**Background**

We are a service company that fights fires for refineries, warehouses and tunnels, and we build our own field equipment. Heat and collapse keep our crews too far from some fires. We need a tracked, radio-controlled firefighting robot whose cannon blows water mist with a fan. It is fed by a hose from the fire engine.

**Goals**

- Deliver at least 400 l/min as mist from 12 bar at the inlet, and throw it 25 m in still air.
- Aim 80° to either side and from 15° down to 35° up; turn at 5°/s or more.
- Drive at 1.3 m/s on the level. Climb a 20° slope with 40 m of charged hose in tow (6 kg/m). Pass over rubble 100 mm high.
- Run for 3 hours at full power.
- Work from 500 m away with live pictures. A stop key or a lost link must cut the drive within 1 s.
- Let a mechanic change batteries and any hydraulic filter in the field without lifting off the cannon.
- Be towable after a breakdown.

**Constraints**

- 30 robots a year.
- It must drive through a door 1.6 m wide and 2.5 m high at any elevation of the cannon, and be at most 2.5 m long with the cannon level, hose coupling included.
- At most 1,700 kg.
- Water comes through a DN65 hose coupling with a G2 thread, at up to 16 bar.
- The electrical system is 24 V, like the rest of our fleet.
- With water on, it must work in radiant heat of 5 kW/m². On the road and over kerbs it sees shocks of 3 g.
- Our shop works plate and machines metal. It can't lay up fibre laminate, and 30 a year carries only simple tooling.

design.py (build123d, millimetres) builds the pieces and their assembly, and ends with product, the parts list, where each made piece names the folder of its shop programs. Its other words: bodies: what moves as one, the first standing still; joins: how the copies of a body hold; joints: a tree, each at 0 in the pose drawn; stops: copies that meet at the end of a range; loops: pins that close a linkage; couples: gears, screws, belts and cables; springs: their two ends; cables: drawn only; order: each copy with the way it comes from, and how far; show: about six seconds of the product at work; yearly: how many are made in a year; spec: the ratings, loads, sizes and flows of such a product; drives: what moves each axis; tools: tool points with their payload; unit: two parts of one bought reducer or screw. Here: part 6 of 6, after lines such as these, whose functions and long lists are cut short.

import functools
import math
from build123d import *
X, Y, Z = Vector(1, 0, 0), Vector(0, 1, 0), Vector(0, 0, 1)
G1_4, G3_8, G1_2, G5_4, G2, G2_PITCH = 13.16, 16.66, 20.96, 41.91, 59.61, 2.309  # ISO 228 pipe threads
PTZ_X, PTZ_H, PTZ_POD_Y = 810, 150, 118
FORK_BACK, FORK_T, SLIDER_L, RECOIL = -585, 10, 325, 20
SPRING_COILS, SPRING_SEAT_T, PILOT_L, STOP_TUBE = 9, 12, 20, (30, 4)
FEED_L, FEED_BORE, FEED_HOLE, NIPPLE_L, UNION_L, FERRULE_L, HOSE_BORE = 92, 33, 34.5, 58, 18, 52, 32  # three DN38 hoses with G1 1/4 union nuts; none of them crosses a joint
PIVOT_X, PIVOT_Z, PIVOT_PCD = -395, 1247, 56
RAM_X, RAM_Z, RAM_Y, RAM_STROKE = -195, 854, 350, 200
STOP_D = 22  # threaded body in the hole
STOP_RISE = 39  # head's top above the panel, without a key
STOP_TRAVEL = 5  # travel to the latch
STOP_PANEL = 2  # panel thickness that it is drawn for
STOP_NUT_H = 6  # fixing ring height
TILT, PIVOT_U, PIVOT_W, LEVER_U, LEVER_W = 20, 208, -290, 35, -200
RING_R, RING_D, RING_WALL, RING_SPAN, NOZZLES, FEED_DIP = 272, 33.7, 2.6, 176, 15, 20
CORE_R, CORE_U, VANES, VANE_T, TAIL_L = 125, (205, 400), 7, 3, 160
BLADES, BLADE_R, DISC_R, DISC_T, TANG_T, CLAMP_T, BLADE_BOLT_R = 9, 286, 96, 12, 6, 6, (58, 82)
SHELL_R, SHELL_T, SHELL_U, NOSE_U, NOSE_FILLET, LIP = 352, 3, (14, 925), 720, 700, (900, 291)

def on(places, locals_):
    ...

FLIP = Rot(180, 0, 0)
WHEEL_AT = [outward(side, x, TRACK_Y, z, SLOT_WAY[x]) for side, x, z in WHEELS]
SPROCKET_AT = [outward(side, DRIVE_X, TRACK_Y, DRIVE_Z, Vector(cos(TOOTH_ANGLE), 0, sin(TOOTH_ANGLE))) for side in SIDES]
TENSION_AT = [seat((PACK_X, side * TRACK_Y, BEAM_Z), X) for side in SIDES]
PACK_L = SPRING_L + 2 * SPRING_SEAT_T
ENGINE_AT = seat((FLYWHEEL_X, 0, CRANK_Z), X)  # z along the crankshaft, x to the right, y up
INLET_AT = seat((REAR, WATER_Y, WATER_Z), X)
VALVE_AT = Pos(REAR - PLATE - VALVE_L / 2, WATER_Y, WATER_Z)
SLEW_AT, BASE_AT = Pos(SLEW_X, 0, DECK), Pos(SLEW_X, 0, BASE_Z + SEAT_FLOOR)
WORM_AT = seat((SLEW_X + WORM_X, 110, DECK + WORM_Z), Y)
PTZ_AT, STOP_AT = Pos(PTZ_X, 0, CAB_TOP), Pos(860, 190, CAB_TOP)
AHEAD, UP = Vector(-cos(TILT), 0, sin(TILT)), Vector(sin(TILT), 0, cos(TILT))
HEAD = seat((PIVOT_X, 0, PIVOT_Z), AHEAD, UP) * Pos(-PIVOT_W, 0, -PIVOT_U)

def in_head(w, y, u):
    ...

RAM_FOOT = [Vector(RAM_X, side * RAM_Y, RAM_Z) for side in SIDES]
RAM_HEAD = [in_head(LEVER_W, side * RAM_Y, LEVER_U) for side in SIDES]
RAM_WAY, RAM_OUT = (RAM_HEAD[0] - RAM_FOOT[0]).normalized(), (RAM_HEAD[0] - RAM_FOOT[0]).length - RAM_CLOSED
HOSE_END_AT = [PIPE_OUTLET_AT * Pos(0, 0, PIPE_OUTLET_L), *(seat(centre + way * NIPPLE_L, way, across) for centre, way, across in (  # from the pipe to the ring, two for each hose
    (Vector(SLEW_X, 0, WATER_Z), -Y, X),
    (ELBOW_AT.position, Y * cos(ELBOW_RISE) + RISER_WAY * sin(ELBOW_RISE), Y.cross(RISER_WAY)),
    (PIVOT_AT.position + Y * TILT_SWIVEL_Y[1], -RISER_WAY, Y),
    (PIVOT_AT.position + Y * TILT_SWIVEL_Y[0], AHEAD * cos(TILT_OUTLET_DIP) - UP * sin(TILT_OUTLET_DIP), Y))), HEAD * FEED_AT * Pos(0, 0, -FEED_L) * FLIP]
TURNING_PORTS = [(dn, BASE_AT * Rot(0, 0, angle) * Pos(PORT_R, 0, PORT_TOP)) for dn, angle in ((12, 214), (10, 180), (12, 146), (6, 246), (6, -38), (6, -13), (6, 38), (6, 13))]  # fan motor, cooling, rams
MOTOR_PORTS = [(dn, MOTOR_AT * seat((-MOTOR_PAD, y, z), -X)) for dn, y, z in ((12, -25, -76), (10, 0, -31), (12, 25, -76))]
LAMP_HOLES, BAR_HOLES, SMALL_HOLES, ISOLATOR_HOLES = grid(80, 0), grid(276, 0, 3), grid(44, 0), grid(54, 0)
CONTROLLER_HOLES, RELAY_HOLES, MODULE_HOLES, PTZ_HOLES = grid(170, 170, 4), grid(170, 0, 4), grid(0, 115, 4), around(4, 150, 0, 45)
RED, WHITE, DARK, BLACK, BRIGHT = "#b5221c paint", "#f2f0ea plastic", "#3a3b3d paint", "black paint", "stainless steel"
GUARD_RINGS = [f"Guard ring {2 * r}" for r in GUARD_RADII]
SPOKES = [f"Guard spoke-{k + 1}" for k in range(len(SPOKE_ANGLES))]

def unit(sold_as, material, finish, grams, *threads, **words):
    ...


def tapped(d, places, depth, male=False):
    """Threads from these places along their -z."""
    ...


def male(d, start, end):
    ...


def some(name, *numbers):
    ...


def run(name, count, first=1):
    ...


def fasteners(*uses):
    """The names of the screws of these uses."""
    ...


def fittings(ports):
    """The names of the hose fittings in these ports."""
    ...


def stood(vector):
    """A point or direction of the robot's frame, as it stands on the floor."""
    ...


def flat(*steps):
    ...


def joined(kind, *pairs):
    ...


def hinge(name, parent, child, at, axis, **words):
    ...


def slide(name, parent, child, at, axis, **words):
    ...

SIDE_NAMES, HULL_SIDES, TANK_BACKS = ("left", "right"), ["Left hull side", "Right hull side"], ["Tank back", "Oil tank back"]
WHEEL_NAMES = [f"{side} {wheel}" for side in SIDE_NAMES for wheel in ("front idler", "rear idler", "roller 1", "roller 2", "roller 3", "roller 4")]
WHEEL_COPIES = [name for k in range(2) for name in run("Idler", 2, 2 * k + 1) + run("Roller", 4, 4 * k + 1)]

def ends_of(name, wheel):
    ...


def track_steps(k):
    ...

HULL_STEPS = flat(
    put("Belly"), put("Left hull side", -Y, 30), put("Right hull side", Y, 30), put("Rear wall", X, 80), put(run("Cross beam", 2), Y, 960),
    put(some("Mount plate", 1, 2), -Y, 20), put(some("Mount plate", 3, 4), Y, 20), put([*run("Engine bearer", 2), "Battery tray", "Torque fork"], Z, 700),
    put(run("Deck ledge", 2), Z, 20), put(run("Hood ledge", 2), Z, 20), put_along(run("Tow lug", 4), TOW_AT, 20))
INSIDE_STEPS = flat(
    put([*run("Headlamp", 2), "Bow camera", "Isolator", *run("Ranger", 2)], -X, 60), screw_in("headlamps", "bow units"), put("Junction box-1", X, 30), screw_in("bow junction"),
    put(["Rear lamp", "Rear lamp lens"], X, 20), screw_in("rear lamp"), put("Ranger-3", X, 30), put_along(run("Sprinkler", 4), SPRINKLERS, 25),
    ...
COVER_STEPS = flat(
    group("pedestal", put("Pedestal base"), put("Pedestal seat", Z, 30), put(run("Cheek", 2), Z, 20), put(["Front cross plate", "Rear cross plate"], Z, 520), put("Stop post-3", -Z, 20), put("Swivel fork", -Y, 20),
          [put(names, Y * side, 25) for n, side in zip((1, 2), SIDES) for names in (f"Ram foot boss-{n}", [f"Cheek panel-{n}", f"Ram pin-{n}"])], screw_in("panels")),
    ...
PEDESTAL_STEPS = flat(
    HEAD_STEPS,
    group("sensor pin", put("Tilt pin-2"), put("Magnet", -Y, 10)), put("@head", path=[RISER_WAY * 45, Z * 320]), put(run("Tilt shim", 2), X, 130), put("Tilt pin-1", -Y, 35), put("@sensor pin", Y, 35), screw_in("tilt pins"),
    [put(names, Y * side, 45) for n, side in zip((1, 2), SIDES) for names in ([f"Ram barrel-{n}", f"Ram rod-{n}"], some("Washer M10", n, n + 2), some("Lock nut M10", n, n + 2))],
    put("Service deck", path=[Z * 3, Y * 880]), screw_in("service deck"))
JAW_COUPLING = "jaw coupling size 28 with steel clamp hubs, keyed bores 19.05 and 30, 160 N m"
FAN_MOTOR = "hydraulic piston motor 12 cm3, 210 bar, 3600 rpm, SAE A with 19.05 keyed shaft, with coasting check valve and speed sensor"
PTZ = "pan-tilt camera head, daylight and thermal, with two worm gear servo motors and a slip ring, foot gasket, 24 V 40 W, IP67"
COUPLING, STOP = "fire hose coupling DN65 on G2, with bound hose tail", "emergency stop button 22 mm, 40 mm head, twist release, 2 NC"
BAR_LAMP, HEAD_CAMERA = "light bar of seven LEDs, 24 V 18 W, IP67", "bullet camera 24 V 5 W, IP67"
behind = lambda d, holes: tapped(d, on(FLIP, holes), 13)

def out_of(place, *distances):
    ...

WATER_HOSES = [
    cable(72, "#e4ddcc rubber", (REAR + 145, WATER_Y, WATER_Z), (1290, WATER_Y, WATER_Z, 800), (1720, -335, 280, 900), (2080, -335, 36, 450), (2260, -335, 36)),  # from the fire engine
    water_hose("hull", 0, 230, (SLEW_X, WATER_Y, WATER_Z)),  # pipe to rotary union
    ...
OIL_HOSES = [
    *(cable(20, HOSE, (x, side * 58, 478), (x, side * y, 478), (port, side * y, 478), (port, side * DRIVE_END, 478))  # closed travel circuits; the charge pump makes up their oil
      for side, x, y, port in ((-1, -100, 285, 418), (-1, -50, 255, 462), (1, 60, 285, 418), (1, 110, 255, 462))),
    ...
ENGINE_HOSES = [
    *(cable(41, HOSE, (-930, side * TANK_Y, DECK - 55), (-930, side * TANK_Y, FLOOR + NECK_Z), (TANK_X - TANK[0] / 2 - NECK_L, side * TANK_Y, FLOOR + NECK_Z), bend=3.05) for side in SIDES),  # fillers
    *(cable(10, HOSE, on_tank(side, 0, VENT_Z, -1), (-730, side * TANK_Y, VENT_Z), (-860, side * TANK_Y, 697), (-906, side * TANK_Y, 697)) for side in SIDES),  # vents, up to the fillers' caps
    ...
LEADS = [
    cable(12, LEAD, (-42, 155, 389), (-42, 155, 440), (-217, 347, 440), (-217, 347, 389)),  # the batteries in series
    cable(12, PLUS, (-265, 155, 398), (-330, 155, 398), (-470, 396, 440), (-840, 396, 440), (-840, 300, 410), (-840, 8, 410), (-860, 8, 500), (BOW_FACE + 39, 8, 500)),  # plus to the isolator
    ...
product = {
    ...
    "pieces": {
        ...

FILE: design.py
        "Motor shaft": unit(FAN_MOTOR, "steel", "steel", 400),
        "Jaw coupling": unit(JAW_COUPLING, "steel", "steel", 1000),
        "Motor hub": unit(JAW_COUPLING, "steel", "steel", 800),
        "Headlamp": unit("work lamp of three LEDs, 24 V 27 W, IP67", "aluminium", "#d9dde0 paint", 450, behind(6, LAMP_HOLES)),
        "Rear lamp": unit(BAR_LAMP, "aluminium", BLACK, 420),
        "Rear lamp lens": unit(BAR_LAMP, "PC", "#c8ccd2 plastic", 25),
        "Bow camera": unit("vehicle camera 24 V 3 W, IP69", "aluminium", BLACK, 220, behind(6, SMALL_HOLES)),
        "Isolator": unit("battery isolator switch 24 V 250 A, IP67", "PA6-GF30", "black plastic", 300, behind(6, ISOLATOR_HOLES)),
        "Jump socket": unit("two-pole charging and jump-start socket 24 V 250 A, with cap, IP67", "PA6-GF30", "black plastic", 280, behind(6, ISOLATOR_HOLES)),
        "Ranger": unit("ultrasonic range sensor G1/2, 24 V 1 W", "stainless steel", BRIGHT, 70, male(G1_2, 0, -24)),
        "Controller": unit("mobile machine controller, CAN, 16 PWM outputs of 2.5 A, 24 V 10 W", "aluminium", "aluminium", 1400),
        "Safety relay": unit("two-channel safety relay with cross-fault detection and monitored reset, three force-guided outputs 5 A DC-13 with suppressors, 24 V 3 W", "PA6-GF30", "#e0c020 plastic", 330),
        "Radio": unit("safety radio receiver, PL d category 3, 1 km, CAN, with two force-guided stop contacts and a relay output for the handset's reset key, 24 V 6 W", "aluminium", BLACK, 520),
        "Video radio": unit("video transmitter with four-channel H.264 encoder and camera supply, 20 Mbit/s, 1 km, 24 V 15 W", "aluminium", BLACK, 380),
        "Slew driver": unit("dc motor driver 24 V 15 A, CAN", "aluminium", "#2a4d8f paint", 350),
        "Fuse box": unit("fuse and relay box, 10 ways, 24 V, with 60 A main fuse, starter and glow relays", "PA6-GF30", "black plastic", 380),
        "Cable entry": unit("cable entry plate with strain relief, 18 grommets, IP66", "PA6-GF30", "black plastic", 60),
        "Stop button body": unit(STOP, "pa6", "black plastic", 14, male(STOP_D, -0.5, -13)),
        "Stop button head": unit(STOP, "pa6", "#e2401c plastic", 14),
        "Stop button nut": unit(STOP, "pa6", "grey plastic", 4, tapped(STOP_D, [Pos(0, 0, -STOP_PANEL)], STOP_NUT_H)),
        "Stop button contacts": unit(STOP, "pa6", "grey plastic", 28),
        "Antenna": unit("low-profile antenna, M12 stud, IP67", "ASA", "black plastic", 160, male(12, 0, -16)),
        "Camera foot": unit(PTZ, "aluminium", "#f2f0ea paint", 1800, tapped(6, on(FLIP, PTZ_HOLES), 10)),
        "Camera turret": unit(PTZ, "aluminium", "#f2f0ea paint", 2800),
        "Camera pods": unit(PTZ, "aluminium", "#f2f0ea paint", 2400),
        "Camera window": unit(PTZ, "glass", "#15171c plastic", 25),
        "Beacon": unit("amber LED beacon 24 V 10 W, IP67", "PC", "#ff8c14 plastic", 220, tapped(5, on(FLIP, SMALL_HOLES), 11)),
        "Head camera": unit(HEAD_CAMERA, "aluminium", "#f2f0ea paint", 900, behind(5, SMALL_HOLES)),
        "Camera hood": unit(HEAD_CAMERA, "aluminium", RED, 90),
        "Pod lamp": unit("spot lamp 50 mm, LED, 24 V 10 W, IP67", "aluminium", "#d9dde0 paint", 110),
        "Junction box": unit("distribution box with CAN node, eight keyed M8 sockets, 24 V 8 A, IP67", "PA6-GF30", "black plastic", 140),
        "Tilt sensor": unit("magnetic angle sensor, CAN, 24 V 0.5 W, IP69", "aluminium", BLACK, 90),
    },
    "bodies": {
        "hull": ["Belly-1"],
        **{name: [WHEEL_COPIES[k], *ends_of("Wheel bearing outer", k), *ends_of("Shaft seal", k)] for k, name in enumerate(WHEEL_NAMES)},
        **{f"{side} sprocket": [f"Drive hub-{k + 1}", f"Sprocket-{k + 1}", *fasteners(f"{side} sprocket")] for k, side in enumerate(SIDE_NAMES)},
        **{f"{side} fork": [*(f"{name}-{k + 1}" for name in ("Fork back", "Fork slider", "Slider plate", "Sliding seat")), *ends_of("Fork leg", k), f"Axle-{6 * k + 1}", *fasteners(f"axle {6 * k}"),
                            *(copy for name in ("Wheel bearing inner", "Seal collar", "Axle shim", "Axle washer") for copy in ends_of(name, 6 * k))]
           for k, side in enumerate(SIDE_NAMES)},
        "crank": ["Crankshaft-1", "Pump coupling-1", "Coupling hub-1", "Pump shaft-1", *fasteners("pump coupling")],
        "valve ball": ["Valve ball-1"],
        "slew worm": ["Slew worm-1"],
        "pedestal": ["Slew ring-1", "Pedestal base-1", *run("Cheek", 2), "Front cross plate-1", "Rear cross plate-1", *run("Cheek panel", 2), *run("Tilt pin", 2), "Magnet-1", "Stop post-3", "Pedestal seat-1", "Swivel elbow-1",
                     "Tilt swivel elbow-1", "Swivel fork-1", *some("Hose end", 3, 4), *fittings(TURNING_PORTS),
                     *(copy for name in ("Tilt shim", "Ram foot boss", "Ram pin", "Washer M10", "Lock nut M10") for copy in run(name, 2)), *fasteners("pedestal", "swivel", "panels", "tilt pins")],
        **{f"{side} ram {part}": [f"Ram {part}-{k + 1}"] for k, side in enumerate(SIDE_NAMES) for part in ("barrel", "rod")},
        "head": [*(f"{name}-1" for name in ("Barrel", "Inlet bell", "Inlet flange", "Barrel flange", "Core tube", "Tail cone", "Outlet cone", "Outlet plate", "Ring feed", "Rim", "Shroud", *GUARD_RINGS, "Bearing sleeve", "Motor plate",
                                            "Fan motor", "Fairing", "Shell", "Chin", "Left pod", "Right pod", "Beacon", "Head camera", "Camera hood", "Tilt sensor", "Tilt swivel body", "Swivel bracket")),
                 *(copy for name in ("Saddle", "Trunnion plate", "Knob post", "Ring half", "Shroud ring", "Bearing cap", "Spindle bearing outer", "Pod lamp", "Shell knob", "Tilt bush", "Ram head boss",
                                     "Dowel", "Nose post", "Box spacer", "Flank knob") for copy in run(name, 2)),
                 *(copy for name in ("Side post", "Spray post", "Shell sprinkler", "Nozzle bush", "Nozzle pad") for copy in run(name, 4)), *run("Cover bush", 8), *run("Cover pad", 8),
                 *run("Guide vane", VANES), *run("Nozzle socket", 2 * NOZZLES), *run("Nozzle", 2 * NOZZLES), *run("Motor arm", 3), *SPOKES,
                 *some("Shaft seal", 25, 26), *(copy for name in ("Ram pin", "Washer M10", "Lock nut M10") for copy in some(name, 3, 4)), *some("Hose end", 5, 6), *fittings(MOTOR_PORTS),
                 "Junction box-2", *fasteners("tilt sensor", "head junction", "tilt swivel", "cone", "bearing caps", "sleeve", "motor plate", "fan motor", "rim", "pods", "shell units", "shell", "chin")],
        "rotor": ["Spindle-1", *run("Spindle bearing inner", 2), *run("Key", 2), "Jaw coupling-1", "Motor hub-1", "Motor shaft-1", "Rotor hub-1", *run("Blade", BLADES), "Blade clamp-1", "Hub washer-1", *fasteners("blades", "hub")],
        "stop button": ["Stop button head-1"],
        "camera turret": ["Camera turret-1"],
        "camera pods": ["Camera pods-1", *run("Camera window", 2)],
    },
    "joins": [
        # MAG welds
        *joined("weld", (HULL_SIDES, ["Belly", "Rear wall", *run("Cross beam", 2)]), ("Belly", ["Rear wall", "Battery tray", "Torque fork", *run("Engine bearer", 2), *run("Tow lug", 4)]),
                ("Deck", ["Deck seat", *run("Deck rib", 2), *run("Stop post", 2)]), ("Cross beam-2", run("Engine bearer", 2)), ("Oil tank back", "Tank neck-3"),
                ("Cross beam-1", some("Mount plate", 1, 3)), ("Cross beam-2", some("Mount plate", 2, 4)), (["Cabinet wall", "Cabinet front"], ["Cabinet floor", "Cabinet frame"]), ("Cabinet wall", "Cabinet front"),
                (["Pedestal base", *run("Cheek", 2)], ["Front cross plate", "Rear cross plate"]), ("Pedestal base", ["Pedestal seat", *run("Cheek", 2), "Stop post-3"]), ("Cheek-2", "Swivel fork"),
                ("Intake stack", ["Cabinet floor", "Intake floor", "Intake spigot"]),
                *(pair for n in (1, 2) for pair in (
                    (f"Cheek-{n}", f"Ram foot boss-{n}"), (HULL_SIDES[n - 1], [f"Deck ledge-{n}", f"Hood ledge-{n}"]), ([f"Inner track plate-{n}", f"Outer track plate-{n}"], [f"Track beam-{n}", f"Fork guide-{n}", f"Thrust plate-{n}"]),
                    (f"Track beam-{n}", f"Thrust plate-{n}"), (f"Fork back-{n}", [f"Fork slider-{n}", *ends_of("Fork leg", n - 1)]), (f"Fork slider-{n}", f"Slider plate-{n}"), (f"Spring seat-{n}", f"Stop tube-{n}"),
                    ([f"Tank front-{n}", TANK_BACKS[n - 1]], [f"Tank base-{n}", f"Tank top-{n}"]), (f"Tank front-{n}", [TANK_BACKS[n - 1], f"Tank neck-{n}"])))),
        # TIG welds; the guard's wires are resistance-welded
        *joined("weld", ("Water pipe", ["Pipe end", "Pipe outlet", "Pipe foot"]), ("Inlet bell", "Inlet flange"), ("Core tube", "Tail cone"), (["Core tube", "Barrel"], run("Guide vane", VANES)),
                ("Barrel", ["Inlet bell", "Barrel flange", *run("Saddle", 2), *run("Side post", 4), *run("Knob post", 2)]), (run("Saddle", 2), [*run("Trunnion plate", 2), "Swivel bracket"]),
                ("Trunnion plate-1", "Ram head boss-1"), ("Trunnion plate-2", "Ram head boss-2"),
                ("Outlet cone", ["Outlet plate", *run("Nose post", 2), *run("Spray post", 4)]), (run("Ring half", 2), ["Ring feed", "Outlet plate"]), ("Ring half-1", ["Ring half-2", *run("Nozzle socket", NOZZLES)]),
                ("Ring half-2", run("Nozzle socket", NOZZLES, NOZZLES + 1)), ("Shroud", run("Shroud ring", 2)), (run("Motor arm", 3) + SPOKES, ["Shroud", "Rim", *GUARD_RINGS])),
        *joined("press", *((WHEEL_COPIES[k], ends_of("Wheel bearing outer", k) + ends_of("Shaft seal", k)) for k in range(12)), ("Spindle", run("Spindle bearing inner", 2)), ("Inlet flange", run("Dowel", 2)),
                *(pair for n in (1, 2) for pair in ((f"Bearing cap-{n}", f"Shaft seal-{24 + n}"), (f"Trunnion plate-{n}", f"Tilt bush-{n}")))),
        *joined("clamp", ("Jaw coupling", "Spindle"), ("Motor hub", "Motor shaft"), ("Coupling hub", "Pump shaft"), ("Silencer", "Tail pipe"), ("Rain cap", "Intake stack"), ("Pole fuse", "Battery-1")),
        *joined("glue", ("Left pod", "Pod lamp-1"), ("Right pod", "Pod lamp-2"), ("Tilt pin-2", "Magnet"), ("Rear wall", "Radiator seal"), ("Battery strap", "Battery pad")),
    ],
    "joints": [
        *(hinge(f"{side} track", "hull", f"{side} sprocket", SPROCKET_AT[k].position, -Y) for k, side in enumerate(SIDE_NAMES)),
        *(slide(f"{side} recoil", "hull", f"{side} fork", TENSION_AT[k].position, X, range=[0, RECOIL]) for k, side in enumerate(SIDE_NAMES)),
        *(hinge(name, "hull" if k % 6 else f"{SIDE_NAMES[k // 6]} fork", name, WHEEL_AT[k].position, -Y) for k, name in enumerate(WHEEL_NAMES)),
        hinge("engine", "hull", "crank", ENGINE_AT.position, X),
        hinge("water valve", "hull", "valve ball", VALVE_AT.position, Z, range=[0, 90]),
        hinge("slew", "hull", "pedestal", SLEW_AT.position, Z, range=[-90, 90]),
        hinge("slew worm", "hull", "slew worm", WORM_AT.position, Y),
        hinge("tilt", "pedestal", "head", (PIVOT_X, 0, PIVOT_Z), Y, range=[-20 - TILT, 40 - TILT]),
        *(hinge(f"{side} ram swing", "pedestal", f"{side} ram barrel", RAM_FOOT[k], Y, range=[-12, 4]) for k, side in enumerate(SIDE_NAMES)),
        *(slide(f"{side} ram", f"{side} ram barrel", f"{side} ram rod", RAM_HEAD[k], RAM_WAY, range=[-RAM_OUT, RAM_STROKE - RAM_OUT]) for k, side in enumerate(SIDE_NAMES)),
        hinge("fan", "head", "rotor", HEAD.position, AHEAD),
        hinge("camera pan", "hull", "camera turret", PTZ_AT.position, Z, range=[-180, 180]),
        hinge("camera tilt", "camera turret", "camera pods", PTZ_AT.position + Z * PTZ_H, -Y, range=[-40, 28]),
        slide("stop button", "hull", "stop button", STOP_AT.position + Z * STOP_RISE, -Z, range=[0, STOP_TRAVEL]),
    ],
    "loops": [{"between": [f"{side} ram rod", "head"], "at": stood(RAM_HEAD[k]), "axis": stood(Y)} for k, side in enumerate(SIDE_NAMES)],
    "stops": [stop for k, side in enumerate(SIDE_NAMES) for stop in (
        {"joint": f"{side} recoil", "at": RECOIL, "between": [f"Sliding seat-{k + 1}", f"Stop tube-{k + 1}"]}, {"joint": f"{side} recoil", "at": 0, "between": [WHEEL_COPIES[6 * k], f"Track-{k + 1}"]})],
    "springs": [{"copy": f"Recoil spring-{k + 1}", "from": ["hull", stood(TENSION_AT[k].position + X * (PACK_L - SPRING_SEAT_T))], "to": [f"{side} fork", stood(TENSION_AT[k].position + X * SPRING_SEAT_T)]}
                for k, side in enumerate(SIDE_NAMES)],
    "couples": [
        {"follows": "slew worm", "drive": "slew", "ratio": 61, "between": ["Slew worm-1", "Slew ring-1"], "unit": True},
        *({"follows": name, "drive": f"{SIDE_NAMES[k // 6]} track", "between": [WHEEL_COPIES[k], f"Sprocket-{k // 6 + 1}"], "belt": f"Track-{k // 6 + 1}"} for k, name in enumerate(WHEEL_NAMES)),
    ],
    # Only the final drives have brakes: worms hold slew, water valve and camera, and the counterbalance valve on each ram the tilt
    "drives": [
        *({"joint": f"{side} track", "by": [f"Final drive-{k + 1}", f"Drive hub-{k + 1}"], "rated": 850, "peak": 1000, "speed": 570, "brake": True} for k, side in enumerate(SIDE_NAMES)),
        {"joint": "engine", "by": ["Engine-1", "Crankshaft-1"], "rated": 82, "peak": 95, "speed": 18000},
        {"joint": "water valve", "by": ["Water valve-1", "Valve ball-1"], "rated": 40, "peak": 50, "speed": 15, "brake": True},
        {"joint": "slew", "by": ["Slew motor-1", "Slew worm-1"], "rated": 400, "peak": 800, "speed": 6, "brake": True},
        {"joint": "tilt", "by": ["Ram barrel-1", "Ram rod-1"], "rated": 1500, "peak": 1600, "speed": 5, "brake": True},  # both rams pull, 10.8 kN at 110 bar on 149 mm at the least; one is named
        {"joint": "fan", "by": ["Fan motor-1", "Motor shaft-1"], "rated": 26, "peak": 36, "speed": 15600},
        {"joint": "camera pan", "by": ["Camera foot-1", "Camera turret-1"], "rated": 6, "peak": 10, "speed": 30, "brake": True},
        {"joint": "camera tilt", "by": ["Camera turret-1", "Camera pods-1"], "rated": 4, "peak": 7, "speed": 15, "brake": True},
    ],
    "tools": [{"on": "Outlet cone-1", "at": stood(in_head(0, 0, SHELL_U[1])), "payload_kg": 8}],  # the filled ring and riser; the thrust stands under loads
    # Supply: two 12 V 60 Ah batteries in series, through a 200 A fuse on the plus pole and the isolator; the jump socket lies behind that fuse.
    #   The 24 V 40 A alternator charges through a 60 A fuse of its own on that pole, so no switch parts it from the batteries; the isolator drops the fuel valve and stops the engine.
    #   24 V starter rail, 250 A for seconds: isolator - starter, on 35 mm2; the return is the engine's earth stud, and a 35 mm2 strap bonds the hull to the engine.
    #   24 V main rail, 60 A on 16 mm2: starter stud - fusible link - fuse box, which feeds the controller (10 A), slew driver (15 A), safety relay (10 A), stop board (2 A),
    #     glow and starter relays and the cooler's fan (10 A).
    #   24 V safe rails, through the safety relay's three outputs: the controller's stage for travel pumps and brakes (3.6 A), its stage for fan, tilt and water valves (3.6 A),
    #     and the slew driver's enable with the fuel valve (1.5 A, back through the fuse box to the engine lead).
    #   5 V, 0.1 A: made on the stop board for its watchdog, behind a series resistor and a clamp; all else on the board bears 100 V.
    # Travel pumps' four coils (1.2 A each): controller PWM, pump lead. Track brakes, fan and tilt valves (1.2 A each): controller, valve block lead.
    # Track speed pickups: controller, one lead each. Slew motor (6 A, 15 A peak) and its encoder: slew driver, slew lead. Water valve (0.8 A) and cooling valve (0.35 A): controller, one lead each.
    # Engine starter, glow plugs, fuel valve and senders: fuse box, engine lead. Oil cooler's fan (6.3 A): fuse box. Camera head's drives (1.7 A): controller, CAN lead.
    # Head box (CAN, 2 A, over the slip ring): tilt sensor, fan speed sensor, beacon, both pod lamps. Bow box (CAN, 3 A): headlamps, rangers, tank senders.
    # Video radio: a video and supply lead each from the bow camera, the head camera (over the slip ring) and the camera head (daylight and thermal).
    # Rear ranger and water pressure sender: controller. Rear lamp (0.8 A): stop board. Both radios: controller, each with its antenna.
    # Stop: each of the safety relay's two loops runs through one NC contact of the button, one stop contact of the radio receiver and one relay of the stop board.
    #   The receiver's two processors open its contacts on the handset's stop key or after 0.5 s without the link, with no part for the controller.
    #   The board's relays hold only while the controller's heartbeat reaches its J5.
    #   When a loop opens, the pumps fall to neutral, the brakes close, the engine stops, the water valve shuts and the cooling valve opens.
    #   Nothing starts again until both loops have opened and closed and the handset's reset key is pressed and let go.
    # Tees, clips, ties, plugs and the other hoses' fittings are not drawn, and each loop across the tilt is cut 60 mm longer than drawn
    "cables": WATER_HOSES + OIL_HOSES + ENGINE_HOSES + LEADS,
    "order": flat(HULL_STEPS, track_steps(0), track_steps(1), INSIDE_STEPS, COVER_STEPS, PEDESTAL_STEPS),
    "show": [
        {"move": {"left track": 360, "right track": 360, "camera pan": 180, "engine": 720}, "seconds": 1.5},
        {"move": {"slew": 60, "tilt": -35, "fan": 720, "camera pan": 120, "camera tilt": -20}, "seconds": 1.5},
        {"move": {"slew": -60, "tilt": 18, "fan": 2520, "camera pan": -120, "camera tilt": 20}, "seconds": 2.5},
        {"move": {"slew": 0, "tilt": 0, "fan": 3600, "camera pan": 0, "camera tilt": 0, "left track": 0, "right track": 720}, "seconds": 1.5},
    ],
    "spec": {
        "grams": 1500000,
        "volts": 24,
        "flows": [
            {"of": "water", "bar": 16, "in": stood(INLET_AT.position + X * 140), "out": stood(*out_of(HOSE_END_AT[0], FERRULE_L - 5)), "open": {"water valve": 0}, "shut": {"water valve": 90}, "bore": HOSE_BORE},
            *({"of": "water", "bar": 16, "in": stood(*out_of(HOSE_END_AT[k], FERRULE_L - 5)), "out": stood(*out_of(HOSE_END_AT[k + 1], FERRULE_L - 5)), "bore": HOSE_BORE} for k in (1, 3)),  # union, tilt swivel
        ],
        "loads": [
            {"on": "Outlet cone-1", "newtons": 900, "way": stood(-AHEAD)},  # thrust of fan and spray
            *({"in": f"{name}-1", "bar": 16} for name in ("Water pipe", "Pipe outlet", "Ring half", "Ring feed")),
        ],
        "mates": [["Inlet nipple-1", "G2"]],
    },
}
